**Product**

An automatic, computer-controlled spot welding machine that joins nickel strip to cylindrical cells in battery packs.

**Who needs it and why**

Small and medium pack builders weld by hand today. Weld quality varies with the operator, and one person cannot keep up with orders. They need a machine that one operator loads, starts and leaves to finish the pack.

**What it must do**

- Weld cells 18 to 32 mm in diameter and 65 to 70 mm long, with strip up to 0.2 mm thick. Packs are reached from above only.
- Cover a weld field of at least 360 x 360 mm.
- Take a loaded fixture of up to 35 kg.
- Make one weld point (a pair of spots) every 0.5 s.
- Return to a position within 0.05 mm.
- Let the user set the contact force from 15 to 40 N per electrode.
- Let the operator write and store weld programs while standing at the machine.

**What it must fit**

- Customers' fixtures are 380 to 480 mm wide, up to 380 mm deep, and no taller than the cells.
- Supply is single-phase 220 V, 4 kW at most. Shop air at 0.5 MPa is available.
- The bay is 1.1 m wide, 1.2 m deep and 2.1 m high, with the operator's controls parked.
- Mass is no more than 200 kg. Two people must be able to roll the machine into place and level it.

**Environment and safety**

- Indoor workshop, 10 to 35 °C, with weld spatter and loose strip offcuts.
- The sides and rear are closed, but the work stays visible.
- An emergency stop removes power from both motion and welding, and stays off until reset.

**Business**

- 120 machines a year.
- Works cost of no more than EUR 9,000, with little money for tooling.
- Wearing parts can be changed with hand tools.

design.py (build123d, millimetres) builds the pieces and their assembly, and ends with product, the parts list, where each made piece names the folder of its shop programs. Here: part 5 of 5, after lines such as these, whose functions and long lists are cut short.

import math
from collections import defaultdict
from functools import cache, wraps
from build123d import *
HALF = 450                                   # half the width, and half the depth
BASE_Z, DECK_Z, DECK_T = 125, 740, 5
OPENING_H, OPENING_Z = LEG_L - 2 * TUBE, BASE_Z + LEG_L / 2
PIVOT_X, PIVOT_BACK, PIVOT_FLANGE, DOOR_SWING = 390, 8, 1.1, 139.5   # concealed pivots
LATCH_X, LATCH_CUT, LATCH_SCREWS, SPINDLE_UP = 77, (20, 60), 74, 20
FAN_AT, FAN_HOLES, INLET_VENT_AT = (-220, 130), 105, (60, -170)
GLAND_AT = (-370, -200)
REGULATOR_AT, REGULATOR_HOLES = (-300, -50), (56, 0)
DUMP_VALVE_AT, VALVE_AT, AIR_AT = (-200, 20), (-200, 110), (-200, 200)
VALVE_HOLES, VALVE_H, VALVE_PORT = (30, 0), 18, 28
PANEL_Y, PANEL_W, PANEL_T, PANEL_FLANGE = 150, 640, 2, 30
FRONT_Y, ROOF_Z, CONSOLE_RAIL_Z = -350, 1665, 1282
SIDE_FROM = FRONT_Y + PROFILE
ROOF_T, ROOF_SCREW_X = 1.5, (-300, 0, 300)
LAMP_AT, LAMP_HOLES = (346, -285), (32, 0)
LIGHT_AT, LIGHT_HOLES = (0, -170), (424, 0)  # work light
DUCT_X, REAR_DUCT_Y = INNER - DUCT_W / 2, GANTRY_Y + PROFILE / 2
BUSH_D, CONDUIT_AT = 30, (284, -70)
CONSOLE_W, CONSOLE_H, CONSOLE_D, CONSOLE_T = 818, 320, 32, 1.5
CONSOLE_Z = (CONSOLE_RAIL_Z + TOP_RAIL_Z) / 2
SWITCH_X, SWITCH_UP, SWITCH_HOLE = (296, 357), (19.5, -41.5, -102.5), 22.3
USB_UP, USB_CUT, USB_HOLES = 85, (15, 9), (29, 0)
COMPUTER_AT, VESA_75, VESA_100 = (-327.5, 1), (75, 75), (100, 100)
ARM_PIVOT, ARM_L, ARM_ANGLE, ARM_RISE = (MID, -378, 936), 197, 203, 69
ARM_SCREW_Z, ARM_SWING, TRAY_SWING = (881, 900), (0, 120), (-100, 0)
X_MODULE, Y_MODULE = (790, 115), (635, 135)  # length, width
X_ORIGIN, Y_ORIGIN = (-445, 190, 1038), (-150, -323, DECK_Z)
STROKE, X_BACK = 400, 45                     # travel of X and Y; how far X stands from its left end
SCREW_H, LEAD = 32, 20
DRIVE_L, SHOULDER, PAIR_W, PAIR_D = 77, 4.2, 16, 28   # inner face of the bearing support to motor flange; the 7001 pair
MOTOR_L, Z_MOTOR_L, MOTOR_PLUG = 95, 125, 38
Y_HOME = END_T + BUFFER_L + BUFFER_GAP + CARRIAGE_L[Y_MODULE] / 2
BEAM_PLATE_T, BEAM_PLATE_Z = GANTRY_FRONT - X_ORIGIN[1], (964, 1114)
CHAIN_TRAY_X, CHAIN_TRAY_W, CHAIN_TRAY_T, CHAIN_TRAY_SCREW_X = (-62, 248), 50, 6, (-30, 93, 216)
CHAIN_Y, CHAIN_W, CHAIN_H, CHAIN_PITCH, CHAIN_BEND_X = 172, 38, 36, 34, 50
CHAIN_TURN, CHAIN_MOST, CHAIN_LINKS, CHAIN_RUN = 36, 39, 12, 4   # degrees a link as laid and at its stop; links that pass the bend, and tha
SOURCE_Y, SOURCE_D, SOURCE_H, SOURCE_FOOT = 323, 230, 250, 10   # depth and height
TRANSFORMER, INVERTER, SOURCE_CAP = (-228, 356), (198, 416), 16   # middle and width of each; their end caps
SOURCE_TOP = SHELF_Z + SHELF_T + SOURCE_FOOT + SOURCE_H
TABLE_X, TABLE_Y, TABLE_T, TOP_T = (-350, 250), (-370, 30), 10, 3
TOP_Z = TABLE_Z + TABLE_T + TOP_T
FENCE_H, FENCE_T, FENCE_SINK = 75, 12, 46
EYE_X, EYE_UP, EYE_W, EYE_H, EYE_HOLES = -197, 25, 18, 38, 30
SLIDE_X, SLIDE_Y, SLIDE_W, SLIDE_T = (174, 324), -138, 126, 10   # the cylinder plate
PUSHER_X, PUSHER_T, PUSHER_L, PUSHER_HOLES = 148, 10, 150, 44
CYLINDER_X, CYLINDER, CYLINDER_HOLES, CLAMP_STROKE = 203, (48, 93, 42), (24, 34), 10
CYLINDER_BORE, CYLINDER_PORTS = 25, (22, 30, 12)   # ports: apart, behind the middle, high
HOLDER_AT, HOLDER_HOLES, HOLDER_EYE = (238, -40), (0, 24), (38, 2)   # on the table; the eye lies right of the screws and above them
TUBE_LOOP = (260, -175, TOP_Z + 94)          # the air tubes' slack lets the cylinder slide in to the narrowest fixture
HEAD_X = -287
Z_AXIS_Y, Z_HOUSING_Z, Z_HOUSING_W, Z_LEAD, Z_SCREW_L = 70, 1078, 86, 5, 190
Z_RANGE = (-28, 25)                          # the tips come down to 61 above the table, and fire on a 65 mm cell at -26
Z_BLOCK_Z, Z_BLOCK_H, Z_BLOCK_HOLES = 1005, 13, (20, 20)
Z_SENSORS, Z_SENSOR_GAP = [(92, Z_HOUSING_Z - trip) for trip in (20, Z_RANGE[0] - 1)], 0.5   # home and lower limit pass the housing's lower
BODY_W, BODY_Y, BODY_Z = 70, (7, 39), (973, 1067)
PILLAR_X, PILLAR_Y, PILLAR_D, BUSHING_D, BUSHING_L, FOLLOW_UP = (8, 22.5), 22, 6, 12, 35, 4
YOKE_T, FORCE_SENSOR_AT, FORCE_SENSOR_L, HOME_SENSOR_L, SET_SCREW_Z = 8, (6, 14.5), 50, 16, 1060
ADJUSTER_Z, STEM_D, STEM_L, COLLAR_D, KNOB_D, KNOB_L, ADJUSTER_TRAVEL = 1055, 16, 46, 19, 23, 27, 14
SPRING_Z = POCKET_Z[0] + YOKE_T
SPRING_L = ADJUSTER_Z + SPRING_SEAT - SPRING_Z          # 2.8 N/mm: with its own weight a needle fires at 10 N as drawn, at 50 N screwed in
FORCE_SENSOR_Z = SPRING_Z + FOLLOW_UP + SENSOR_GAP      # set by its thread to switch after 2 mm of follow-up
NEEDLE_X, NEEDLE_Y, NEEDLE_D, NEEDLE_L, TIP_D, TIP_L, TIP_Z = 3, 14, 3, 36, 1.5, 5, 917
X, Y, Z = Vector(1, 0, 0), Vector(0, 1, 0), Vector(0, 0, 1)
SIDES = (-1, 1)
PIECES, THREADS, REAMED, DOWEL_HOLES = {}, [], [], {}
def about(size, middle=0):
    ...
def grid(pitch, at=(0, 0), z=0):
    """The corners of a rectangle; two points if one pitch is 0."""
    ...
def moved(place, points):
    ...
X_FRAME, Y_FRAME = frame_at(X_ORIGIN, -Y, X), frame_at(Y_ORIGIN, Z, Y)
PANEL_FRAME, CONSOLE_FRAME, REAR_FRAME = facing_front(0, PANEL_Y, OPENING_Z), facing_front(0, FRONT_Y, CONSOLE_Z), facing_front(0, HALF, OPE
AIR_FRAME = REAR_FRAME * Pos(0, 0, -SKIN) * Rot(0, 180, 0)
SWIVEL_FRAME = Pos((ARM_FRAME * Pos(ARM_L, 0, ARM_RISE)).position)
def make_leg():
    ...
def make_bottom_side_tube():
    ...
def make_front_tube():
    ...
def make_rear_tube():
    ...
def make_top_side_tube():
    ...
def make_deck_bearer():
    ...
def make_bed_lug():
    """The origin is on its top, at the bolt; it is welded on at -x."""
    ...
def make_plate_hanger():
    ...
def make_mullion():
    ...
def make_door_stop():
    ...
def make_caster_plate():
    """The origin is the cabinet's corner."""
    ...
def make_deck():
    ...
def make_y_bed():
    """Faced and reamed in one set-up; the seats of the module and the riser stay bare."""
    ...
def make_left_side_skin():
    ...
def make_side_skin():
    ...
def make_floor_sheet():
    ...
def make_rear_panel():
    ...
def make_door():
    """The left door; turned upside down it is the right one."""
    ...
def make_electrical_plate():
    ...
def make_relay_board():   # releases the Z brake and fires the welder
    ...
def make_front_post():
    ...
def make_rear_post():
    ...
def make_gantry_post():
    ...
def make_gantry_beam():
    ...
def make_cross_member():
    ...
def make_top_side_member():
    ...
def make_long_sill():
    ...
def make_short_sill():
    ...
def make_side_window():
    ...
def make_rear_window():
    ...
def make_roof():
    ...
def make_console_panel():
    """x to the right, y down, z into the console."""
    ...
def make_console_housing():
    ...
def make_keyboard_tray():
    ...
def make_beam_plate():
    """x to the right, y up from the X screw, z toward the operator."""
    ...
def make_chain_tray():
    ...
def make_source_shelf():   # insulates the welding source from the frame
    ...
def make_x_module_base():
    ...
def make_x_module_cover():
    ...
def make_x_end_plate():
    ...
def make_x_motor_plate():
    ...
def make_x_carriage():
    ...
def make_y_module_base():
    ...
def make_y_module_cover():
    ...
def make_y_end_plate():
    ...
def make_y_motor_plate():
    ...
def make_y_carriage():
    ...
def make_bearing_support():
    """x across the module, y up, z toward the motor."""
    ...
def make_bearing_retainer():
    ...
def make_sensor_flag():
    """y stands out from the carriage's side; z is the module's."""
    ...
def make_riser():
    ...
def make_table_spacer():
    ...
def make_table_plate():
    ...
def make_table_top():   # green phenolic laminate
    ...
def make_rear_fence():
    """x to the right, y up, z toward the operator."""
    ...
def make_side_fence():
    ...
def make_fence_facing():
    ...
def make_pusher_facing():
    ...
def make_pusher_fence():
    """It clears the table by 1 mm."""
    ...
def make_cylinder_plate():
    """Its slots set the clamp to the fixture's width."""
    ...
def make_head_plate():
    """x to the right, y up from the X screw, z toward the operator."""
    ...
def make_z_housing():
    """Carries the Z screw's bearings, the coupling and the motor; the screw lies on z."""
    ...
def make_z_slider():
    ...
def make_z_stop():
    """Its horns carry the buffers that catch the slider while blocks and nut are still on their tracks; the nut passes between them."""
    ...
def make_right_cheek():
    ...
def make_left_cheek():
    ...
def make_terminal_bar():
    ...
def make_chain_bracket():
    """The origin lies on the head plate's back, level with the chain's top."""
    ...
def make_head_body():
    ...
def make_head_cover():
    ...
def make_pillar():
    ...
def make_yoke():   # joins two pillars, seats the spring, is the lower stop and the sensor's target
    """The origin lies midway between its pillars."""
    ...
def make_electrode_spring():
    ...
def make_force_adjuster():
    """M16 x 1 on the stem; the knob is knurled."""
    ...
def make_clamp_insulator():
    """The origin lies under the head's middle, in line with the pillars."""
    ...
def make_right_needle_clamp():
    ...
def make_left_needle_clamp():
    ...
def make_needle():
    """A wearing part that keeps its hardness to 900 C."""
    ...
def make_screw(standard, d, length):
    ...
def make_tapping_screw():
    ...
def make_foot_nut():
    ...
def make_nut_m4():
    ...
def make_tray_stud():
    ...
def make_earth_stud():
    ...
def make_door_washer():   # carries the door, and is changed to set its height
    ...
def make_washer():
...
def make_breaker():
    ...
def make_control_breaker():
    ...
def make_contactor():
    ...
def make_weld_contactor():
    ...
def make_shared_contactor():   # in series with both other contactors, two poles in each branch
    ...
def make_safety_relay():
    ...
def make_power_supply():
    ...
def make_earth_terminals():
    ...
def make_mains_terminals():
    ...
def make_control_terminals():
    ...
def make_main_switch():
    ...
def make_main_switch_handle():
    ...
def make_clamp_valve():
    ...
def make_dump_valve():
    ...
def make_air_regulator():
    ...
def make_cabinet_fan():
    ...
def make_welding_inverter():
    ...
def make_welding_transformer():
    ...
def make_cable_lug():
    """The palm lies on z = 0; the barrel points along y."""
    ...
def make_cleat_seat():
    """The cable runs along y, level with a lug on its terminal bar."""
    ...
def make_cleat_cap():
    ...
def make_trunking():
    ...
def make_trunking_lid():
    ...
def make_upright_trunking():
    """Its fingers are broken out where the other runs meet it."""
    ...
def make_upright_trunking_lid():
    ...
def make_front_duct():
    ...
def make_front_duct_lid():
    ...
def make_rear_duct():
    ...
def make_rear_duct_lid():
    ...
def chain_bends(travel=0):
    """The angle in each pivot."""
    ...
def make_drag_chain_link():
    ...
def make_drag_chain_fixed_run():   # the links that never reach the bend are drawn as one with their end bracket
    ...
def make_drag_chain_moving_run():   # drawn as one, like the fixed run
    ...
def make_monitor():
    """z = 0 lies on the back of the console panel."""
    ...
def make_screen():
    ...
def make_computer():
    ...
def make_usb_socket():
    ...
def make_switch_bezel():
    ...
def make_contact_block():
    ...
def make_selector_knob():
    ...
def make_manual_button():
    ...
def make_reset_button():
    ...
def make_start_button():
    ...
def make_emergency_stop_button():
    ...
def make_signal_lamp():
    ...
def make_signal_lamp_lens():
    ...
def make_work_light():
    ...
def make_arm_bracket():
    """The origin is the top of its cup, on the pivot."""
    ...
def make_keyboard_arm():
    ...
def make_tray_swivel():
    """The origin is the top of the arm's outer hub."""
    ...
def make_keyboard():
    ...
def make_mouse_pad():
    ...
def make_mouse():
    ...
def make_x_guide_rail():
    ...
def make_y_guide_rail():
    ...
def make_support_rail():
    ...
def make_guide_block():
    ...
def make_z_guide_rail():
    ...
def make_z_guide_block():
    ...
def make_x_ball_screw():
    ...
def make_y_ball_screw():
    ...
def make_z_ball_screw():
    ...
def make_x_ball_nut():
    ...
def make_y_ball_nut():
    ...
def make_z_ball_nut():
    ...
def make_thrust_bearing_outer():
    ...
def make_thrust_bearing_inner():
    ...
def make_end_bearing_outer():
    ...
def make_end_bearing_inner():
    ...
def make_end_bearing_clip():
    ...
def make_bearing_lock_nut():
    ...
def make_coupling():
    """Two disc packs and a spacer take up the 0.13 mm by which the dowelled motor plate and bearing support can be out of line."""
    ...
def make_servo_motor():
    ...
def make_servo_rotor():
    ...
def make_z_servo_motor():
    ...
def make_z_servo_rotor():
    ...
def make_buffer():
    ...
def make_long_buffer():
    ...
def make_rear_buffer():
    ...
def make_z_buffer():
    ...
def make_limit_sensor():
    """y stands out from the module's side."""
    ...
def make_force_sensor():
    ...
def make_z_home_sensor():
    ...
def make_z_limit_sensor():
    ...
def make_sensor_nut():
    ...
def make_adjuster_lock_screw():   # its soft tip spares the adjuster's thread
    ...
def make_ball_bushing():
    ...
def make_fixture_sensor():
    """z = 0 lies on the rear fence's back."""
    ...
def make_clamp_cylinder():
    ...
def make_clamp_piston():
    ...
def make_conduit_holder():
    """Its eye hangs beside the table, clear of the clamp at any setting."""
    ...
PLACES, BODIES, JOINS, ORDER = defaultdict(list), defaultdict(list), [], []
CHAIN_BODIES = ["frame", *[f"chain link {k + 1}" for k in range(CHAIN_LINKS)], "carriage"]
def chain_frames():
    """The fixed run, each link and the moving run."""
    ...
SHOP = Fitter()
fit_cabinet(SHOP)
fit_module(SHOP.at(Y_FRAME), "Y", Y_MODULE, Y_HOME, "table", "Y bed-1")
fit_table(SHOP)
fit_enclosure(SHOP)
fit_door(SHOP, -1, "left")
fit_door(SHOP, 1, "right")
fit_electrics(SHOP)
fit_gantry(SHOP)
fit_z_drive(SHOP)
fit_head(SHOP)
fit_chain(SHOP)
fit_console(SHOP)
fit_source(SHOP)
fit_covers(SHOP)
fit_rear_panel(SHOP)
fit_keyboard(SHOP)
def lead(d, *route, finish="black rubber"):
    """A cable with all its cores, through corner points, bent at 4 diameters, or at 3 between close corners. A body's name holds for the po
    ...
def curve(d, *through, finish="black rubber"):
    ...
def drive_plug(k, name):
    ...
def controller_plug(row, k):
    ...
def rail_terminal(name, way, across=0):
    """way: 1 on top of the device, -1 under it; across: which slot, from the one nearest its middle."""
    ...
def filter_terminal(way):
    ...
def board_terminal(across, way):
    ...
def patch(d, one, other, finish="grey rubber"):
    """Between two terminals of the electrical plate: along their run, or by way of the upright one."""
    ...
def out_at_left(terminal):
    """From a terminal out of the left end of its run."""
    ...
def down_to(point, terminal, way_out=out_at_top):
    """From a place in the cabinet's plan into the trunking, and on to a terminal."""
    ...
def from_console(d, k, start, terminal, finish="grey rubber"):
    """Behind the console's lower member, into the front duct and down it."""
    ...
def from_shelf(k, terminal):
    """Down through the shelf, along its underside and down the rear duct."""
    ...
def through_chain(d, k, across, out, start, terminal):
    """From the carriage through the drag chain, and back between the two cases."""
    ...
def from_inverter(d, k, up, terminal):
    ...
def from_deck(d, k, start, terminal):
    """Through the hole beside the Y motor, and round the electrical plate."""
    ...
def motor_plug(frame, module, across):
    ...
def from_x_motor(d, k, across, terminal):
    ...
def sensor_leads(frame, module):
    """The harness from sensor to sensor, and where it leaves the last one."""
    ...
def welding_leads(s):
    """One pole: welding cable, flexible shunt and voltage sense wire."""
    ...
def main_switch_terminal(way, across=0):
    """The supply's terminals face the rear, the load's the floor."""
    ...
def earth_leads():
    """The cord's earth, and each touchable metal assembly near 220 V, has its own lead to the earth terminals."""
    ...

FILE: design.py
def air_leads():
    """Supply, regulator, dump valve and clamp valve outside; two tubes and the coils' leads come in through the gland."""
    outside = lambda *points: moved(AIR_FRAME, points)
    (u, v), level, blue = AIR_AT, VALVE_H / 2, "blue plastic"
    leads = [lead(6, *outside((REGULATOR_AT[0] - 90, REGULATOR_AT[1], 26), (REGULATOR_AT[0] - 24, REGULATOR_AT[1], 26)), finish=blue),
             lead(6, *outside((REGULATOR_AT[0] + 24, REGULATOR_AT[1], 26), (REGULATOR_AT[0] + 40, REGULATOR_AT[1], 26), (u, REGULATOR_AT[1], level), (u, DUMP_VALVE_AT[1] - VALVE_PORT, level)), finish=blue),
             lead(6, *outside((u, DUMP_VALVE_AT[1] + VALVE_PORT, level), (u, VALVE_AT[1] - VALVE_PORT, level)), finish=blue)]
    for s, valve, terminal in zip(SIDES, (VALVE_AT, DUMP_VALVE_AT), (controller_plug(-1, 1), rail_terminal("Safety relay", -1))):
        tube = outside((u + 7 * s, VALVE_AT[1] + VALVE_PORT, level), (u + 7 * s, v - 40, level), (u + 3 * s, v - 40, 45), (u + 3 * s, v, 45), (u + 3 * s, v, -40 - 3 * s))
        x, (_, y, z) = PANEL_W / 2 + 20 - 3 * s, tube[-1]
        end = (CONDUIT_AT[0] + 2, CONDUIT_AT[1] + 3 * s)
        leads.append(lead(4, *tube, (x, y, z), (x, end[1], z), (*end, z), (*end, DECK_Z + 8), finish="black plastic"))
        coil = outside((u - 70, valve[1], level), (u - 88 - 3 * s, valve[1], level), (u - 88 - 3 * s, v + 4 * s, 32), (u, v + 4 * s, 32), (u, v + 4 * s, -100 - 3 * s))
        leads.append(lead(3, *coil, *down_to((PANEL_W / 2 + 55, coil[-1][1]), terminal)))
    return leads


def wiring():
    mains, low, stop, air = "black rubber", "blue plastic", "yellow plastic", "black plastic"
    pair, beside = ("red plastic", low), -PANEL_W / 2 - 25
    x_harness, x_end = sensor_leads(X_FRAME, X_MODULE)
    y_harness, y_end = sensor_leads(Y_FRAME, Y_MODULE)
    console = lambda x, up, y: (x, y, CONSOLE_Z + up)
    block_back, case_y, case_top = FRONT_Y + CONSOLE_T + 42, FRONT_Y + 30, COMPUTER_AT[1] + 58
    links = list(zip(about(12, block_back - 12), pair))
    computer = lambda dx, up: lambda y: [console(COMPUTER_AT[0] + dx, case_top, case_y), console(COMPUTER_AT[0] + dx, up, case_y), console(-200, up, y)]
    contact = lambda up: lambda y: [console(SWITCH_X[1] - 12, up, block_back), console(SWITCH_X[1] + 2, up, y)]
    usb = lambda x, y: [console(x, USB_UP, FRONT_Y + CONSOLE_T + 28), console(x, USB_UP, y)]
    z_plug = lambda y: lambda x, z: ["carriage", (HEAD_X - MOTOR_PLUG, y, Z_HOUSING_Z + DRIVE_L + Z_MOTOR_L - 12), (x, y, Z_HOUSING_Z + DRIVE_L + Z_MOTOR_L - 12), (x, CHAIN_Y - 45, z)]
    home, limit = (Vector(HEAD_X - Z_HOUSING_W / 2 - Z_SENSOR_GAP - HOME_SENSOR_L - 4, *at) for at in Z_SENSORS)
    z_loop = lambda x, z: ["head", limit, limit - X * 18, (limit.X - 18, limit.Y, z + 90), "carriage", (x, CHAIN_Y - 6, z + 90)]   # the sensors' cable arches over the Z stroke
    force = [Vector(HEAD_X + s * FORCE_SENSOR_AT[0], FORCE_SENSOR_AT[1], FORCE_SENSOR_Z + FORCE_SENSOR_L + 4) for s in SIDES]
    mains_in, *fan = moved(REAR_FRAME, [(*GLAND_AT, 0), *grid((0, 6), (FAN_AT[0] - 60, FAN_AT[1]), 12)])
    line, load = main_switch_terminal(1), main_switch_terminal(-1)
    eye = Vector(HOLDER_AT[0] + HOLDER_EYE[0], HOLDER_AT[1] - 6, TOP_Z + HOLDER_EYE[1])
    ports = [Vector(CYLINDER_X + x, SLIDE_Y + CYLINDER_PORTS[1], TOP_Z + SLIDE_T + CYLINDER[2] + CYLINDER_PORTS[2]) for x in about(CYLINDER_PORTS[0])]
    below = Vector(*CONDUIT_AT, DECK_Z - 8)
    conduit = [("frame", below + Z * 16, Z), ("frame", below + Vector(0, 46, 62), Y), ("frame", below + Vector(6, 220, 18), Y), ("frame", below + Vector(6, 275, 70), Z), ("table", eye + Y * 12, -Y)]
    on_table = lead(3, "table", (EYE_X + EYE_W / 2 - 0.5, TABLE_Y[1] + 3.5, TOP_Z + 14), (TABLE_X[1] - 25, TABLE_Y[1] + 3.5, TOP_Z + 14), (TABLE_X[1] - 25, eye.Y - 16, TOP_Z + 32), (eye.X, eye.Y - 16, TOP_Z + 32), eye + Vector(0, -16, 3), eye + Vector(0, 12, 3))
    under_deck = lead(3, below + Vector(-3, 0, 16), *down_to((below.X - 3, below.Y), controller_plug(1, 5)))
    x_hole, x_rest = from_shelf(1, controller_plug(1, 8))
    gap = BEAM_PLATE_Z[1] + 9
    return [
        # 220 V
        lead(9, (mains_in[0], HALF + 70, mains_in[2]), (mains_in[0], PANEL_Y + 180, mains_in[2]), (line[0], PANEL_Y + 180, line[2]), line),
        lead(9, load, *down_to(load[:2], rail_terminal("Breaker", -1, -1), out_at_left)),
        patch(9, rail_terminal("Breaker", 1), filter_terminal(1), mains),
        patch(9, rail_terminal("Mains terminals", -1), filter_terminal(-1), mains),
        *earth_leads(),
        patch(9, rail_terminal("Mains terminals", 1), rail_terminal("Weld contactor", 1), mains),
        patch(9, rail_terminal("Weld contactor", -1), rail_terminal("Shared contactor", -1), mains),
        from_inverter(8, 0, 130, rail_terminal("Shared contactor", 1)),
        patch(6, rail_terminal("Mains terminals", 1, -1), rail_terminal("Control breaker", 1), mains),
        patch(6, rail_terminal("Control breaker", -1), rail_terminal("Shared contactor", -1, -1), mains),
        patch(6, rail_terminal("Shared contactor", 1, -1), rail_terminal("Contactor", -1), mains),
        patch(5, rail_terminal("Control breaker", -1), rail_terminal("Power supply", -1), mains),
        *[patch(6, rail_terminal("Contactor", 1), drive_plug(k, "supply"), mains) for k in range(3)],
        lead(8, (INVERTER[0] - INVERTER[1] / 2, SOURCE_Y + 70, SOURCE_TOP - 50), (TRANSFORMER[0] + TRANSFORMER[1] / 2, SOURCE_Y + 70, SOURCE_TOP - 50)),
        # 24 V
        patch(5, rail_terminal("Power supply", 1), rail_terminal("Control terminals", 1), low),
        patch(4, rail_terminal("Control terminals", 1), controller_plug(-1, 0), low),
        patch(4, controller_plug(-1, 8), board_terminal(1, -1)),
        *[lead(2, end, (beside - 4 * k, *end[1:]), *down_to((beside - 4 * k, end[1]), rail_terminal("Control terminals", 1, 1), out_at_left), finish=pair[k]) for k, end in enumerate(fan)],
        # Stop circuit: supply, button, the reset loop through all three mirror contacts, the three outputs and the signal to the controller
        patch(4, rail_terminal("Control terminals", 1, 1), rail_terminal("Safety relay", 1), low),
        from_console(4, 1, contact(SWITCH_UP[2]), rail_terminal("Safety relay", 1), stop),
        from_console(4, 9, contact(SWITCH_UP[1]), rail_terminal("Safety relay", 1), stop),
        patch(3, rail_terminal("Safety relay", 1, -1), rail_terminal("Shared contactor", 1), stop),
        patch(3, rail_terminal("Shared contactor", 1), rail_terminal("Weld contactor", 1, 1), stop),
        patch(3, rail_terminal("Weld contactor", 1, 1), rail_terminal("Contactor", 1, 1), stop),
        *[patch(3, rail_terminal("Safety relay", -1, -1), rail_terminal(name, -1, across), low) for name, across in (("Contactor", 1), ("Weld contactor", 1), ("Shared contactor", 0))],
        patch(4, rail_terminal("Safety relay", -1), board_terminal(-1, -1), low),
        patch(3, rail_terminal("Safety relay", 1, -1), controller_plug(-1, 2), stop),
        # Console
        from_console(5, 8, contact(SWITCH_UP[0]), controller_plug(1, 0)),
        *[lead(2, console(SWITCH_X[0] + 15, SWITCH_UP[0], y), console(SWITCH_X[1] - 15, SWITCH_UP[0], y), finish=colour) for y, colour in links],
        *[lead(2, console(SWITCH_X[0], upper - 18, y), console(SWITCH_X[0], lower + 18, y), finish=colour) for upper, lower in zip(SWITCH_UP, SWITCH_UP[1:]) for y, colour in links],
        from_console(4, 0, lambda y: [console(150, -10, y)], rail_terminal("Control terminals", -1), low),
        from_console(4, 3, computer(-30, 135), rail_terminal("Control terminals", -1, 1), low),
        from_console(5, 4, computer(0, 125), controller_plug(1, 1)),
        lead(4, *usb(SWITCH_X[0], SIDE_FROM + 12), console(230, USB_UP, SIDE_FROM + 12), console(180, 115, SIDE_FROM + 12), *reversed(computer(30, 115)(SIDE_FROM + 12))),
        lead(5, console(COMPUTER_AT[0] + 58, 0, FRONT_Y + 33), console(-150, 0, FRONT_Y + 33)),   # video
        from_console(4, 2, lambda y: usb(SWITCH_X[1], y), controller_plug(1, 2)),
        from_console(4, 6, lambda y: [(*LAMP_AT, ROOF_Z + ROOF_T - 6), (*LAMP_AT, ROOF_Z - 26)], controller_plug(1, 3)),
        from_console(4, 5, lambda y: [(200, LIGHT_AT[1], ROOF_Z - 14), (DUCT_X - 9, LIGHT_AT[1], ROOF_Z - 14)], controller_plug(1, 4), low),
        # Axes
        *[patch(5, controller_plug(-1, 5 + k), drive_plug(k, "command")) for k in range(3)],
        from_x_motor(6, 6, 8, drive_plug(0, "motor")),
        from_x_motor(5, 7, -8, drive_plug(0, "encoder")),
        *x_harness,
        lead(3, x_end, (CHAIN_TRAY_X[1] + 15, *x_end[1:]), (CHAIN_TRAY_X[1] + 40, x_end[1], gap), (CHAIN_TRAY_X[1] + 40, x_hole[1], gap), (*x_hole, gap), *x_rest),
        from_deck(6, 2, motor_plug(Y_FRAME, Y_MODULE, 8), drive_plug(1, "motor")),
        from_deck(5, 4, motor_plug(Y_FRAME, Y_MODULE, -8), drive_plug(1, "encoder")),
        *y_harness,
        from_deck(3, 6, [y_end, (y_end[0], y_end[1] + 100, y_end[2])], controller_plug(1, 7)),
        through_chain(6, 2, 6, 6, z_plug(Z_AXIS_Y), drive_plug(2, "motor")),
        through_chain(5, 3, -6, 6, z_plug(Z_AXIS_Y + 12), drive_plug(2, "encoder")),
        through_chain(4, 4, 6, -5, z_plug(Z_AXIS_Y + 6), board_terminal(-1, 1)),
        through_chain(4, 5, -6, -5, z_loop, controller_plug(1, 6)),
        lead(2, "head", home, home - X * 14, limit - X * 14, limit),
        *[lead(2, "head", tip, tip + Z * 16, (HEAD_X - 12, 2, tip.Z + 30), (HEAD_X - 44, 2, tip.Z + 62), (HEAD_X - 55, 36, tip.Z + 70), (HEAD_X - 55, 76, tip.Z + 70), (limit.X - 10, limit.Y, tip.Z + 70), limit - X * 10, limit) for tip in force],
        # Welding: trigger, weld done, RS-485
        from_inverter(4, 8, 60, board_terminal(1, 1)),
        from_inverter(3, 4.5, 150, controller_plug(-1, 3)),
        from_inverter(3, 6.5, 100, controller_plug(-1, 4)),
        *welding_leads(-1), *welding_leads(1),
        # Air, and the table's conduit with two tubes and the fixture sensor's lead in it
        *air_leads(),
        curve(13, *conduit),
        *[lead(4, "table", eye + Vector(3 * s, 12, 0), eye + Vector(3 * s, -20, 0), eye + Vector(3 * s, -20, 26), Vector(TUBE_LOOP) + Vector(3 * s, -6 * s, 0), port + Z * 30, port, finish=air) for s, port in zip(SIDES, reversed(ports))],
        curve(3, *on_table["through"], *[(body, point + Z * 3, -way) for body, point, way in conduit[-2:0:-1]], *under_deck["through"]),
    ]


if __name__ == "__main__":
    assembly = Compound(children=[
        *[place * make_front_tube() for place in PLACES["Front tube"]],  # Front tube
        *[place * make_leg() for place in PLACES["Leg"]],  # Leg
        *[place * make_bottom_side_tube() for place in PLACES["Bottom side tube"]],  # Bottom side tube
        *[place * make_rear_tube() for place in PLACES["Rear tube"]],  # Rear tube
        PLACES["Floor sheet"][0] * make_floor_sheet(),  # Floor sheet-1
        PLACES["Mullion"][0] * make_mullion(),  # Mullion-1
        *[place * make_top_side_tube() for place in PLACES["Top side tube"]],  # Top side tube
        *[place * make_deck_bearer() for place in PLACES["Deck bearer"]],  # Deck bearer
        *[place * make_bed_lug() for place in PLACES["Bed lug"]],  # Bed lug
        *[place * make_plate_hanger() for place in PLACES["Plate hanger"]],  # Plate hanger
        PLACES["Left side skin"][0] * make_left_side_skin(),  # Left side skin-1
        *[place * make_door_stop() for place in PLACES["Door stop"]],  # Door stop
        PLACES["Side skin"][0] * make_side_skin(),  # Side skin-1
        PLACES["Deck"][0] * make_deck(),  # Deck-1
        *[place * make_caster_plate() for place in PLACES["Caster plate"]],  # Caster plate
        *[place * make_caster_fork() for place in PLACES["Caster fork"]],  # Caster fork
        *[place * make_caster_wheel() for place in PLACES["Caster wheel"]],  # Caster wheel
        *[place * make_screw("ISO4762", 6, 12) for place in PLACES["Cap screw M6x12"]],  # Cap screw M6x12
        *[place * make_foot_pad() for place in PLACES["Foot pad"]],  # Foot pad
        *[place * make_foot_stem() for place in PLACES["Foot stem"]],  # Foot stem
        *[place * make_foot_nut() for place in PLACES["Foot nut"]],  # Foot nut

        *[place * make_earth_stud() for place in PLACES["Earth stud"]],  # Earth stud
        *[place * make_earth_lug() for place in PLACES["Earth lug"]],  # Earth lug
        *[place * make_toothed_washer() for place in PLACES["Toothed washer"]],  # Toothed washer
        *[place * make_nut_m4() for place in PLACES["Nut M4"]],  # Nut M4
        PLACES["Conduit gland"][0] * make_conduit_gland(),  # Conduit gland-1
        *[place * make_gland_nut() for place in PLACES["Gland nut"]],  # Gland nut
        PLACES["Main switch"][0] * make_main_switch(),  # Main switch-1
        PLACES["Main switch handle"][0] * make_main_switch_handle(),  # Main switch handle-1
        *[place * make_screw("ISO7380", 4, 12) for place in PLACES["Button screw M4x12"]],  # Button screw M4x12
        PLACES["Y bed"][0] * make_y_bed(),  # Y bed-1
        *[place * make_screw("ISO4762", 8, 16) for place in PLACES["Cap screw M8x16"]],  # Cap screw M8x16
        PLACES["Bed seal"][0] * make_bed_seal(),  # Bed seal-1
        PLACES["Y module base"][0] * make_y_module_base(),  # Y module base-1
        *[place * make_dowel() for place in PLACES["Dowel"]],  # Dowel
        *[place * make_screw("ISO7380", 5, 16) for place in PLACES["Button screw M5x16"]],  # Button screw M5x16
        *[place * make_y_guide_rail() for place in PLACES["Y guide rail"]],  # Y guide rail
        *[place * make_screw("ISO4762", 3, 12) for place in PLACES["Cap screw M3x12"]],  # Cap screw M3x12
        *[place * make_guide_block() for place in PLACES["Guide block"]],  # Guide block
        PLACES["Y carriage"][0] * make_y_carriage(),  # Y carriage-1
        PLACES["Y ball screw"][0] * make_y_ball_screw(),  # Y ball screw-1
        PLACES["Y ball nut"][0] * make_y_ball_nut(),  # Y ball nut-1
        *[place * make_screw("ISO4762", 5, 20) for place in PLACES["Cap screw M5x20"]],  # Cap screw M5x20
        *[place * make_bearing_support() for place in PLACES["Bearing support"]],  # Bearing support
        *[place * make_thrust_bearing_outer() for place in PLACES["Thrust bearing outer"]],  # Thrust bearing outer
        *[place * make_thrust_bearing_inner() for place in PLACES["Thrust bearing inner"]],  # Thrust bearing inner
        *[place * make_bearing_retainer() for place in PLACES["Bearing retainer"]],  # Bearing retainer
        *[place * make_screw("ISO7380", 3, 10) for place in PLACES["Button screw M3x10"]],  # Button screw M3x10
        *[place * make_bearing_lock_nut() for place in PLACES["Bearing lock nut"]],  # Bearing lock nut
        *[place * make_coupling() for place in PLACES["Coupling"]],  # Coupling
        *[place * make_rear_buffer() for place in PLACES["Rear buffer"]],  # Rear buffer
        *[place * make_buffer() for place in PLACES["Buffer"]],  # Buffer
        *[place * make_end_bearing_outer() for place in PLACES["End bearing outer"]],  # End bearing outer
        *[place * make_end_bearing_inner() for place in PLACES["End bearing inner"]],  # End bearing inner
        *[place * make_end_bearing_clip() for place in PLACES["End bearing clip"]],  # End bearing clip
        *[place * make_screw("ISO4762", 3, 25) for place in PLACES["Cap screw M3x25"]],  # Cap screw M3x25
        *[place * make_screw("ISO4762", 5, 50) for place in PLACES["Cap screw M5x50"]],  # Cap screw M5x50
        PLACES["Y end plate"][0] * make_y_end_plate(),  # Y end plate-1
        *[place * make_screw("ISO7380", 4, 20) for place in PLACES["Black screw M4x20"]],  # Black screw M4x20
        PLACES["Y motor plate"][0] * make_y_motor_plate(),  # Y motor plate-1
        *[place * make_servo_motor() for place in PLACES["Servo motor"]],  # Servo motor
        *[place * make_servo_rotor() for place in PLACES["Servo rotor"]],  # Servo rotor
        *[place * make_screw("ISO4762", 5, 16) for place in PLACES["Cap screw M5x16"]],  # Cap screw M5x16
        *[place * make_limit_sensor() for place in PLACES["Limit sensor"]],  # Limit sensor
        *[place * make_screw("ISO7380", 3, 8) for place in PLACES["Button screw M3x8"]],  # Button screw M3x8
        *[place * make_sensor_flag() for place in PLACES["Sensor flag"]],  # Sensor flag
        *[place * make_screw("ISO7380", 3, 6) for place in PLACES["Button screw M3x6"]],  # Button screw M3x6
        PLACES["Y module cover"][0] * make_y_module_cover(),  # Y module cover-1
        *[place * make_screw("ISO7380", 4, 8) for place in PLACES["Black screw M4x8"]],  # Black screw M4x8
        PLACES["Riser"][0] * make_riser(),  # Riser-1
        PLACES["Support rail"][0] * make_support_rail(),  # Support rail-1
        PLACES["Table spacer"][0] * make_table_spacer(),  # Table spacer-1
        PLACES["Table plate"][0] * make_table_plate(),  # Table plate-1
        *[place * make_screw("ISO4762", 5, 12) for place in PLACES["Cap screw M5x12"]],  # Cap screw M5x12
        *[place * make_fence_dowel() for place in PLACES["Fence dowel"]],  # Fence dowel
        PLACES["Table top"][0] * make_table_top(),  # Table top-1
        PLACES["Rear fence"][0] * make_rear_fence(),  # Rear fence-1
        PLACES["Fixture sensor"][0] * make_fixture_sensor(),  # Fixture sensor-1
        PLACES["Side fence"][0] * make_side_fence(),  # Side fence-1
        PLACES["Fence facing"][0] * make_fence_facing(),  # Fence facing-1
        *[place * make_screw("ISO4762", 4, 40) for place in PLACES["Cap screw M4x40"]],  # Cap screw M4x40
        PLACES["Cylinder plate"][0] * make_cylinder_plate(),  # Cylinder plate-1
        *[place * make_washer() for place in PLACES["Washer"]],  # Washer
        *[place * make_screw("ISO4762", 5, 25) for place in PLACES["Cap screw M5x25"]],  # Cap screw M5x25
        PLACES["Clamp cylinder"][0] * make_clamp_cylinder(),  # Clamp cylinder-1
        PLACES["Clamp piston"][0] * make_clamp_piston(),  # Clamp piston-1
        *[place * make_screw("ISO4762", 4, 50) for place in PLACES["Cap screw M4x50"]],  # Cap screw M4x50
        PLACES["Pusher fence"][0] * make_pusher_fence(),  # Pusher fence-1
        PLACES["Pusher facing"][0] * make_pusher_facing(),  # Pusher facing-1
        PLACES["Conduit holder"][0] * make_conduit_holder(),  # Conduit holder-1
        *[place * make_screw("ISO4762", 4, 16) for place in PLACES["Cap screw M4x16"]],  # Cap screw M4x16
        *[place * make_front_post() for place in PLACES["Front post"]],  # Front post
        *[place * make_slot_nut_m6() for place in PLACES["Slot nut M6"]],  # Slot nut M6
        *[place * make_slot_nut_m5() for place in PLACES["Slot nut M5"]],  # Slot nut M5
        *[place * make_gantry_post() for place in PLACES["Gantry post"]],  # Gantry post
        *[place * make_screw("ISO4762", 8, 25) for place in PLACES["Cap screw M8x25"]],  # Cap screw M8x25
        *[place * make_long_sill() for place in PLACES["Long sill"]],  # Long sill
        *[place * make_slot_nut_m8() for place in PLACES["Slot nut M8"]],  # Slot nut M8
        *[place * make_short_sill() for place in PLACES["Short sill"]],  # Short sill
        *[place * make_rear_post() for place in PLACES["Rear post"]],  # Rear post
        *[place * make_corner_bracket() for place in PLACES["Corner bracket"]],  # Corner bracket
        *[place * make_screw("ISO4762", 6, 16) for place in PLACES["Cap screw M6x16"]],  # Cap screw M6x16
        *[place * make_cross_member() for place in PLACES["Cross member"]],  # Cross member
        *[place * make_screw("ISO7380", 8, 20) for place in PLACES["Button screw M8x20"]],  # Button screw M8x20
        PLACES["Gantry beam"][0] * make_gantry_beam(),  # Gantry beam-1
        *[place * make_slot_nut_m4() for place in PLACES["Slot nut M4"]],  # Slot nut M4
        *[place * make_top_side_member() for place in PLACES["Top side member"]],  # Top side member
        *[place * make_post_cap() for place in PLACES["Post cap"]],  # Post cap
        *[place * make_pivot_bush() for place in PLACES["Pivot bush"]],  # Pivot bush
        *[place * make_door_washer() for place in PLACES["Door washer"]],  # Door washer
        *[place * make_door() for place in PLACES["Door"]],  # Door
        *[place * make_clinch_nut() for place in PLACES["Clinch nut"]],  # Clinch nut
        *[place * make_latch_body() for place in PLACES["Latch body"]],  # Latch body
        *[place * make_latch_handle() for place in PLACES["Latch handle"]],  # Latch handle
        *[place * make_screw("ISO7380", 3, 5) for place in PLACES["Button screw M3x5"]],  # Button screw M3x5
        *[place * make_pivot_screw() for place in PLACES["Pivot screw"]],  # Pivot screw
        *[place * make_latch_tongue() for place in PLACES["Latch tongue"]],  # Latch tongue
        *[place * make_screw("ISO7380", 5, 8) for place in PLACES["Button screw M5x8"]],  # Button screw M5x8
        PLACES["Electrical plate"][0] * make_electrical_plate(),  # Electrical plate-1
        *[place * make_standoff() for place in PLACES["Standoff"]],  # Standoff
        *[place * make_clinch_nut_m4() for place in PLACES["Clinch nut M4"]],  # Clinch nut M4
        PLACES["Device rail"][0] * make_device_rail(),  # Device rail-1
        PLACES["Breaker"][0] * make_breaker(),  # Breaker-1
        PLACES["Earth terminals"][0] * make_earth_terminals(),  # Earth terminals-1
        PLACES["Mains terminals"][0] * make_mains_terminals(),  # Mains terminals-1
        PLACES["Control breaker"][0] * make_control_breaker(),  # Control breaker-1
        PLACES["Contactor"][0] * make_contactor(),  # Contactor-1
        PLACES["Weld contactor"][0] * make_weld_contactor(),  # Weld contactor-1
        PLACES["Shared contactor"][0] * make_shared_contactor(),  # Shared contactor-1
        PLACES["Power supply"][0] * make_power_supply(),  # Power supply-1
        PLACES["Safety relay"][0] * make_safety_relay(),  # Safety relay-1
        PLACES["Control terminals"][0] * make_control_terminals(),  # Control terminals-1
        *[place * make_screw("ISO7380", 4, 6) for place in PLACES["Button screw M4x6"]],  # Button screw M4x6
        *[place * make_servo_drive() for place in PLACES["Servo drive"]],  # Servo drive
        PLACES["Motion controller"][0] * make_motion_controller(),  # Motion controller-1
        PLACES["Mains filter"][0] * make_mains_filter(),  # Mains filter-1
        *[place * make_trunking() for place in PLACES["Trunking"]],  # Trunking
        *[place * make_trunking_lid() for place in PLACES["Trunking lid"]],  # Trunking lid
        PLACES["Upright trunking"][0] * make_upright_trunking(),  # Upright trunking-1
        PLACES["Upright trunking lid"][0] * make_upright_trunking_lid(),  # Upright trunking lid-1
        PLACES["Relay board"][0] * make_relay_board(),  # Relay board-1
        *[place * make_wide_washer() for place in PLACES["Wide washer"]],  # Wide washer
        *[place * make_screw("ISO7380", 5, 12) for place in PLACES["Button screw M5x12"]],  # Button screw M5x12
        *[place * make_tapping_screw() for place in PLACES["Tapping screw"]],  # Tapping screw
        PLACES["Beam plate"][0] * make_beam_plate(),  # Beam plate-1
        *[place * make_screw("ISO7380", 4, 8) for place in PLACES["Button screw M4x8"]],  # Button screw M4x8
        PLACES["X module base"][0] * make_x_module_base(),  # X module base-1
        *[place * make_x_guide_rail() for place in PLACES["X guide rail"]],  # X guide rail
        PLACES["X carriage"][0] * make_x_carriage(),  # X carriage-1
        PLACES["X ball screw"][0] * make_x_ball_screw(),  # X ball screw-1
        PLACES["X ball nut"][0] * make_x_ball_nut(),  # X ball nut-1
        *[place * make_long_buffer() for place in PLACES["Long buffer"]],  # Long buffer
        PLACES["X end plate"][0] * make_x_end_plate(),  # X end plate-1
        PLACES["X motor plate"][0] * make_x_motor_plate(),  # X motor plate-1
        PLACES["X module cover"][0] * make_x_module_cover(),  # X module cover-1
        PLACES["Chain tray"][0] * make_chain_tray(),  # Chain tray-1
        PLACES["Head plate"][0] * make_head_plate(),  # Head plate-1
        PLACES["Chain bracket"][0] * make_chain_bracket(),  # Chain bracket-1
        *[place * make_z_guide_rail() for place in PLACES["Z guide rail"]],  # Z guide rail
        *[place * make_z_guide_block() for place in PLACES["Z guide block"]],  # Z guide block
        PLACES["Z stop"][0] * make_z_stop(),  # Z stop-1
        *[place * make_z_buffer() for place in PLACES["Z buffer"]],  # Z buffer
        PLACES["Z slider"][0] * make_z_slider(),  # Z slider-1
        PLACES["Z ball screw"][0] * make_z_ball_screw(),  # Z ball screw-1
        PLACES["Z ball nut"][0] * make_z_ball_nut(),  # Z ball nut-1
        PLACES["Z housing"][0] * make_z_housing(),  # Z housing-1
        PLACES["Z servo motor"][0] * make_z_servo_motor(),  # Z servo motor-1
        PLACES["Z servo rotor"][0] * make_z_servo_rotor(),  # Z servo rotor-1
        *[place * make_screw("ISO4762", 3, 30) for place in PLACES["Cap screw M3x30"]],  # Cap screw M3x30
        PLACES["Left cheek"][0] * make_left_cheek(),  # Left cheek-1
        *[place * make_terminal_bar() for place in PLACES["Terminal bar"]],  # Terminal bar
        *[place * make_screw("ISO7380", 4, 16) for place in PLACES["Button screw M4x16"]],  # Button screw M4x16
        *[place * make_cable_lug() for place in PLACES["Cable lug"]],  # Cable lug
        *[place * make_lug_washer() for place in PLACES["Lug washer"]],  # Lug washer
        *[place * make_cleat_seat() for place in PLACES["Cleat seat"]],  # Cleat seat
        *[place * make_cleat_cap() for place in PLACES["Cleat cap"]],  # Cleat cap
        *[place * make_screw("ISO4762", 4, 25) for place in PLACES["Cap screw M4x25"]],  # Cap screw M4x25
        PLACES["Right cheek"][0] * make_right_cheek(),  # Right cheek-1
        PLACES["Z home sensor"][0] * make_z_home_sensor(),  # Z home sensor-1
        *[place * make_sensor_nut() for place in PLACES["Sensor nut"]],  # Sensor nut
        PLACES["Z limit sensor"][0] * make_z_limit_sensor(),  # Z limit sensor-1
        PLACES["Head body"][0] * make_head_body(),  # Head body-1
        *[place * make_ball_bushing() for place in PLACES["Ball bushing"]],  # Ball bushing
        *[place * make_clamp_insulator() for place in PLACES["Clamp insulator"]],  # Clamp insulator
        *[place * make_pillar() for place in PLACES["Pillar"]],  # Pillar
        *[place * make_screw("ISO4762", 3, 8) for place in PLACES["Cap screw M3x8"]],  # Cap screw M3x8
        PLACES["Left needle clamp"][0] * make_left_needle_clamp(),  # Left needle clamp-1
        *[place * make_screw("ISO4762", 4, 20) for place in PLACES["Cap screw M4x20"]],  # Cap screw M4x20
        *[place * make_needle() for place in PLACES["Needle"]],  # Needle
        *[place * make_yoke() for place in PLACES["Yoke"]],  # Yoke
        *[place * make_electrode_spring() for place in PLACES["Electrode spring"]],  # Electrode spring
        *[place * make_force_adjuster() for place in PLACES["Force adjuster"]],  # Force adjuster
        *[place * make_adjuster_lock_screw() for place in PLACES["Adjuster lock screw"]],  # Adjuster lock screw
        *[place * make_force_sensor() for place in PLACES["Force sensor"]],  # Force sensor
        PLACES["Right needle clamp"][0] * make_right_needle_clamp(),  # Right needle clamp-1
        *[place * make_screw("ISO4762", 4, 12) for place in PLACES["Cap screw M4x12"]],  # Cap screw M4x12
        PLACES["Head cover"][0] * make_head_cover(),  # Head cover-1
        PLACES["Drag chain fixed run"][0] * make_drag_chain_fixed_run(),  # Drag chain fixed run-1
        PLACES["Drag chain moving run"][0] * make_drag_chain_moving_run(),  # Drag chain moving run-1
        *[place * make_drag_chain_link() for place in PLACES["Drag chain link"]],  # Drag chain link
        PLACES["Console panel"][0] * make_console_panel(),  # Console panel-1
        *[place * make_switch_bezel() for place in PLACES["Switch bezel"]],  # Switch bezel
        *[place * make_selector_knob() for place in PLACES["Selector knob"]],  # Selector knob
        *[place * make_contact_block() for place in PLACES["Contact block"]],  # Contact block
        PLACES["Manual button"][0] * make_manual_button(),  # Manual button-1
        PLACES["Reset button"][0] * make_reset_button(),  # Reset button-1
        PLACES["Start button"][0] * make_start_button(),  # Start button-1
        PLACES["Emergency stop button"][0] * make_emergency_stop_button(),  # Emergency stop button-1
        *[place * make_usb_socket() for place in PLACES["USB socket"]],  # USB socket
        *[place * make_screw("ISO7380", 3, 8) for place in PLACES["Black screw M3x8"]],  # Black screw M3x8
        PLACES["Computer"][0] * make_computer(),  # Computer-1
        PLACES["Console housing"][0] * make_console_housing(),  # Console housing-1
        PLACES["Monitor"][0] * make_monitor(),  # Monitor-1
        PLACES["Screen"][0] * make_screen(),  # Screen-1
        PLACES["Front duct"][0] * make_front_duct(),  # Front duct-1
        PLACES["Front duct lid"][0] * make_front_duct_lid(),  # Front duct lid-1
        PLACES["Rear duct"][0] * make_rear_duct(),  # Rear duct-1
        PLACES["Rear duct lid"][0] * make_rear_duct_lid(),  # Rear duct lid-1
        *[place * make_cable_bush() for place in PLACES["Cable bush"]],  # Cable bush
        PLACES["Source shelf"][0] * make_source_shelf(),  # Source shelf-1
        PLACES["Welding transformer"][0] * make_welding_transformer(),  # Welding transformer-1
        PLACES["Welding inverter"][0] * make_welding_inverter(),  # Welding inverter-1
        PLACES["Roof"][0] * make_roof(),  # Roof-1
        PLACES["Signal lamp"][0] * make_signal_lamp(),  # Signal lamp-1
        PLACES["Signal lamp lens"][0] * make_signal_lamp_lens(),  # Signal lamp lens-1
        *[place * make_screw("ISO7380", 4, 10) for place in PLACES["Button screw M4x10"]],  # Button screw M4x10
        PLACES["Work light"][0] * make_work_light(),  # Work light-1
        *[place * make_side_window() for place in PLACES["Side window"]],  # Side window
        *[place * make_window_washer() for place in PLACES["Window washer"]],  # Window washer
        PLACES["Rear window"][0] * make_rear_window(),  # Rear window-1
        PLACES["Rear panel"][0] * make_rear_panel(),  # Rear panel-1
        PLACES["Cabinet fan"][0] * make_cabinet_fan(),  # Cabinet fan-1
        *[place * make_screw("ISO7380", 4, 30) for place in PLACES["Button screw M4x30"]],  # Button screw M4x30
        PLACES["Mains gland"][0] * make_mains_gland(),  # Mains gland-1
        PLACES["Air gland"][0] * make_air_gland(),  # Air gland-1
        PLACES["Air regulator"][0] * make_air_regulator(),  # Air regulator-1
        PLACES["Dump valve"][0] * make_dump_valve(),  # Dump valve-1
        PLACES["Clamp valve"][0] * make_clamp_valve(),  # Clamp valve-1
        PLACES["Arm bracket"][0] * make_arm_bracket(),  # Arm bracket-1
        PLACES["Keyboard arm"][0] * make_keyboard_arm(),  # Keyboard arm-1
        PLACES["Tray swivel"][0] * make_tray_swivel(),  # Tray swivel-1
        PLACES["Keyboard tray"][0] * make_keyboard_tray(),  # Keyboard tray-1
        *[place * make_tray_stud() for place in PLACES["Tray stud"]],  # Tray stud
        PLACES["Keyboard"][0] * make_keyboard(),  # Keyboard-1
        PLACES["Mouse pad"][0] * make_mouse_pad(),  # Mouse pad-1
        PLACES["Mouse"][0] * make_mouse(),  # Mouse-1
    ])

    work, press = 66, 3   # an 18650 in its holder, with the strip; no pack is drawn, so the show pushes the needles back itself
    landing = TIP_Z - TOP_Z - work
    sides = list(zip(SIDES, ("left", "right"), (1, 2)))
    screw_axes = [("X", "frame", "carriage", (HEAD_X, X_ORIGIN[1] - SCREW_H, X_ORIGIN[2]), X, [-X_BACK, STROKE - X_BACK], LEAD),
                  ("Y", "frame", "table", (Y_ORIGIN[0], Y_ORIGIN[1] + Y_HOME, DECK_Z + SCREW_H), Y, [0, STROKE], LEAD),
                  ("Z", "carriage", "head", (HEAD_X, Z_AXIS_Y, Z_BLOCK_Z), Z, list(Z_RANGE), Z_LEAD)]
    spot = [{"move": {"Z": -landing - press, "left follow-up": press, "right follow-up": press}, "seconds": 0.25}, {"move": {"Z": 0, "left follow-up": 0, "right follow-up": 0}, "seconds": 0.2}]
    pivots = [list(frame.position) for frame in chain_frames()]

    def traverse(start, end, seconds):
        count = math.ceil(abs(end[0] - start[0]) / (CHAIN_PITCH / 2))
        clock = [seconds * math.acos(1 - 2 * k / count) / math.pi for k in range(count + 1)]
        for k in range(1, count + 1):
            x, y = (round(a + (b - a) * k / count, 1) for a, b in zip(start, end))
            chain = {f"chain pivot {n}": round(now - drawn, 3) for n, (now, drawn) in enumerate(zip(chain_bends(x), chain_bends()[:-1]), 1) if n not in (6, 7)}
            yield {"move": {"X": x, "Y": y, **chain}, "seconds": round(clock[k] - clock[k - 1], 3), "steady": True}

    product = {
        "name": "Automatic battery spot welding machine, three-axis Cartesian robot",
        "yearly": 120,
        "pieces": PIECES,
        "bodies": dict(BODIES),
        # The low rear cross member is slackened and slid up its posts to change the Y motor.
        "joins": JOINS,
        "joints": [
            *[{"name": name, "type": "slide", "on": on, "moves": moves, "at": at, "axis": axis, "range": travel} for name, on, moves, at, axis, travel, _ in screw_axes],
            *[{"name": f"{name} screw", "type": "hinge", "on": on, "moves": f"{name} spindle", "at": at, "axis": axis} for name, on, _, at, axis, _, _ in screw_axes],
            *[{"name": f"chain pivot {k}", "type": "hinge", "on": CHAIN_BODIES[k - 1], "moves": CHAIN_BODIES[k], "at": pivots[k], "axis": -Y, "range": [-bend, CHAIN_MOST - bend], "limp": True}
              for k, bend in enumerate(chain_bends()[:-1], 1)],
            {"name": "clamp", "type": "slide", "on": "table", "moves": "pusher", "at": [CYLINDER_X, SLIDE_Y, TOP_Z + SLIDE_T + CYLINDER[2] / 2], "axis": X, "range": [0, CLAMP_STROKE]},
            *[{"name": f"{side} follow-up", "type": "slide", "on": "head", "moves": f"{side} electrode", "at": [HEAD_X + s * PILLAR_X[1], PILLAR_Y, BODY_Z[0]], "axis": Z, "range": [0, FOLLOW_UP]} for s, side, _ in sides],
            *[{"name": f"{side} force", "type": "screw", "on": "head", "moves": f"{side} adjuster", "at": [HEAD_X + s * PILLAR_X[1], PILLAR_Y, ADJUSTER_Z], "axis": Z, "pitch": 1, "range": [-360 * ADJUSTER_TRAVEL, 0],
               "holds_by": [f"Adjuster lock screw-{k}", f"Force adjuster-{k}"]} for s, side, k in sides],
            *[{"name": f"{side} door", "type": "hinge", "on": "frame", "moves": f"{side} door", "at": [s * PIVOT_X, PIVOT_BACK - HALF, OPENING_Z], "axis": Z * s, "range": [0, DOOR_SWING], "after": {f"{side} latch": 90}} for s, side, _ in sides],
            # A latch turns a quarter and locks when its handle folds in; its stops and the arm's lie inside the bought units
            *[{"name": f"{side} latch", "type": "hinge", "on": f"{side} door", "moves": f"{side} latch", "at": [s * LATCH_X, -HALF, OPENING_Z + SPINDLE_UP], "axis": Y * -s, "holds_by": [f"Latch body-{k}", f"Latch handle-{k}"]} for s, side, k in sides],
            {"name": "arm swing", "type": "hinge", "on": "frame", "moves": "keyboard arm", "at": ARM_PIVOT, "axis": Z, "range": ARM_SWING, "after": {"tray swivel": -60}, "holds_by": ["Arm bracket-1", "Keyboard arm-1"]},
            {"name": "tray swivel", "type": "hinge", "on": "keyboard arm", "moves": "keyboard tray", "at": SWIVEL_FRAME.position, "axis": Z, "range": TRAY_SWING, "holds_by": ["Keyboard arm-1", "Tray swivel-1"]},
        ],
        "stops": [
            {"joint": "clamp", "at": 0, "between": ["Clamp piston-1", "Clamp cylinder-1"]},
            {"joint": "clamp", "at": CLAMP_STROKE, "between": ["Clamp piston-1", "Clamp cylinder-1"]},
            *[{"joint": f"{side} follow-up", "at": 0, "between": [f"Yoke-{k}", "Head body-1"]} for _, side, k in sides],
            *[{"joint": f"{side} follow-up", "at": FOLLOW_UP, "between": [f"Clamp insulator-{k}", "Head body-1"]} for _, side, k in sides],
            *[{"joint": f"{side} force", "at": -360 * ADJUSTER_TRAVEL, "between": [f"Force adjuster-{k}", "Head body-1"]} for _, side, k in sides],
            *[{"joint": f"{side} door", "at": 0, "between": [f"Door-{k}", f"Door stop-{k}"]} for _, side, k in sides],
        ],
        "loops": [{"between": CHAIN_BODIES[-2:], "at": pivots[-1], "axis": Y}],
        "couples": [{"follows": f"{name} screw", "drive": name, "ratio": -360 / pitch, "between": [f"{name} ball screw-1", f"{name} ball nut-1"], "unit": True} for name, *_, pitch in screw_axes],
        "springs": [{"copy": f"Electrode spring-{k}", "from": [f"{side} electrode", [HEAD_X + s * PILLAR_X[1], PILLAR_Y, SPRING_Z]],
                     "to": [f"{side} adjuster", [HEAD_X + s * PILLAR_X[1], PILLAR_Y, SPRING_Z + SPRING_L]]} for s, side, k in sides],
        # Thrust = 2 pi x 0.9 x torque / lead, from 1.27 N m rated and 3.8 N m peak; speed at 3000 rpm.
        # The Z drive is set to push 300 N at most. Y ramps at 2.5 m/s2, which asks 88 N of a 35 kg pack and 235 N at rated thrust;
        # the two rubber facings hold 2 x 0.7 x 220 N, and the table 70 N more.
        "drives": [
            {"joint": "X", "by": ["Servo motor-2", "Servo rotor-2"], "rated": 355, "peak": 1070, "speed": 1000},
            {"joint": "Y", "by": ["Servo motor-1", "Servo rotor-1"], "rated": 355, "peak": 1070, "speed": 1000},
            {"joint": "Z", "by": ["Z servo motor-1", "Z servo rotor-1"], "rated": 1430, "peak": 4290, "speed": 250, "brake": True},
            {"joint": "clamp", "by": ["Clamp cylinder-1", "Clamp piston-1"], "rated": 220, "peak": 245, "speed": 100},
        ],
        "tools": [{"on": "Needle-1", "at": [HEAD_X - NEEDLE_X, NEEDLE_Y, TIP_Z], "payload_kg": 0},
                  {"on": "Table top-1", "at": [(TABLE_X[0] + FENCE_T + PUSHER_X) / 2, sum(TABLE_Y) / 2, TOP_Z], "payload_kg": 35}],
        "carries": [{"on": ["Table top-1"], "newtons": 350}],
        # Rails
        #   220 V, 18 A: cord, lockable main switch, C20 breaker, filter, mains terminals; from there the welding inverter through the weld contactor,
        #     and a C10 breaker, which feeds the 24 V supply and, through the other contactor, three servo drives (2.8 A each, 8.4 A peak).
        #     The shared contactor is in series with both of these contactors, two poles in each branch.
        #   Earth: from the earth terminals to electrical plate, cabinet, rear panel, both doors, console and gantry;
        #     motors and welding source by the earth cores of their cables. Console, roof and front duct carry 24 V only.
        #   24 V, 10 A (4.7 A drawn): power supply, control terminals; from there four branches, each behind a T 2 A fuse:
        #     motion controller with sensors, clamp valve and lamps; safety relay and fan; monitor; computer.
        #   24 V behind the safety relay: all three contactor coils, relay board and dump valve. The stop button cuts drives and welding source, drops the Z brake
        #     and bars the trigger; the drives then brake their motors by shorting them. The dump valve is on the delayed contact, so the clamp holds the pack
        #     until the table stands. The relay tells the controller, which clears its outputs but for the clamp valve, and comes on again only by the
        #     reset button, with all three contactors open.
        #   Weld, 5000 A pulses: inverter, transformer, two 50 mm2 cables, terminal bars, shunts, needle clamps, needles.
        # Loads and inputs
        #   X motor and encoder: servo drive 1, rear duct.   Y motor and encoder: servo drive 2, deck hole.
        #   Z motor and encoder: servo drive 3, rear duct and drag chain.   Z brake: relay board K1, the same way.
        #   Weld trigger: relay board K2, rear duct.   Needle voltage: sense pair to the inverter.   Weld done: controller input.
        #   Weld schedule and each spot's current: RS-485 between inverter and controller, set and read at the screen.
        #   Home, limit, force and fixture sensors, selectors, manual and start buttons: controller inputs.   Stop and reset buttons: safety relay, front duct.
        #   Clamp valve, signal lamp and work light: controller outputs.   Computer: Ethernet to the controller, video to the monitor.
        "cables": wiring(),
        "order": ORDER,
        "show": [
            {"move": {"clamp": CLAMP_STROKE, "Z": 10}, "seconds": 0.3}, {"move": {"clamp": 0}, "seconds": 0.3},
            *traverse((0, 0), (100, 300), 1), *spot,
            *traverse((100, 300), (137, 300), 0.2), *spot,
            *traverse((137, 300), (174, 300), 0.2), *spot,
            *traverse((174, 300), (240, 150), 0.7), *spot,
            {"move": {"Y": 113}, "seconds": 0.35}, *spot,
            *traverse((240, 113), (0, 0), 1),
        ],
        # Dowel holes are reamed to H7, and placed in the same set-up or jig as the faces that they locate.
        "tolerances": {**{name: {"features": holes} for name, holes in DOWEL_HOLES.items()},
                       "together": [["Y bed", "Y module base"], ["Y bed", "Riser"], ["Beam plate", "X module base"], ["Table plate", "Rear fence"], ["Table plate", "Side fence"]]},
        "spec": {"grams": 200000, "volts": 220, "watts": 4000},
    }
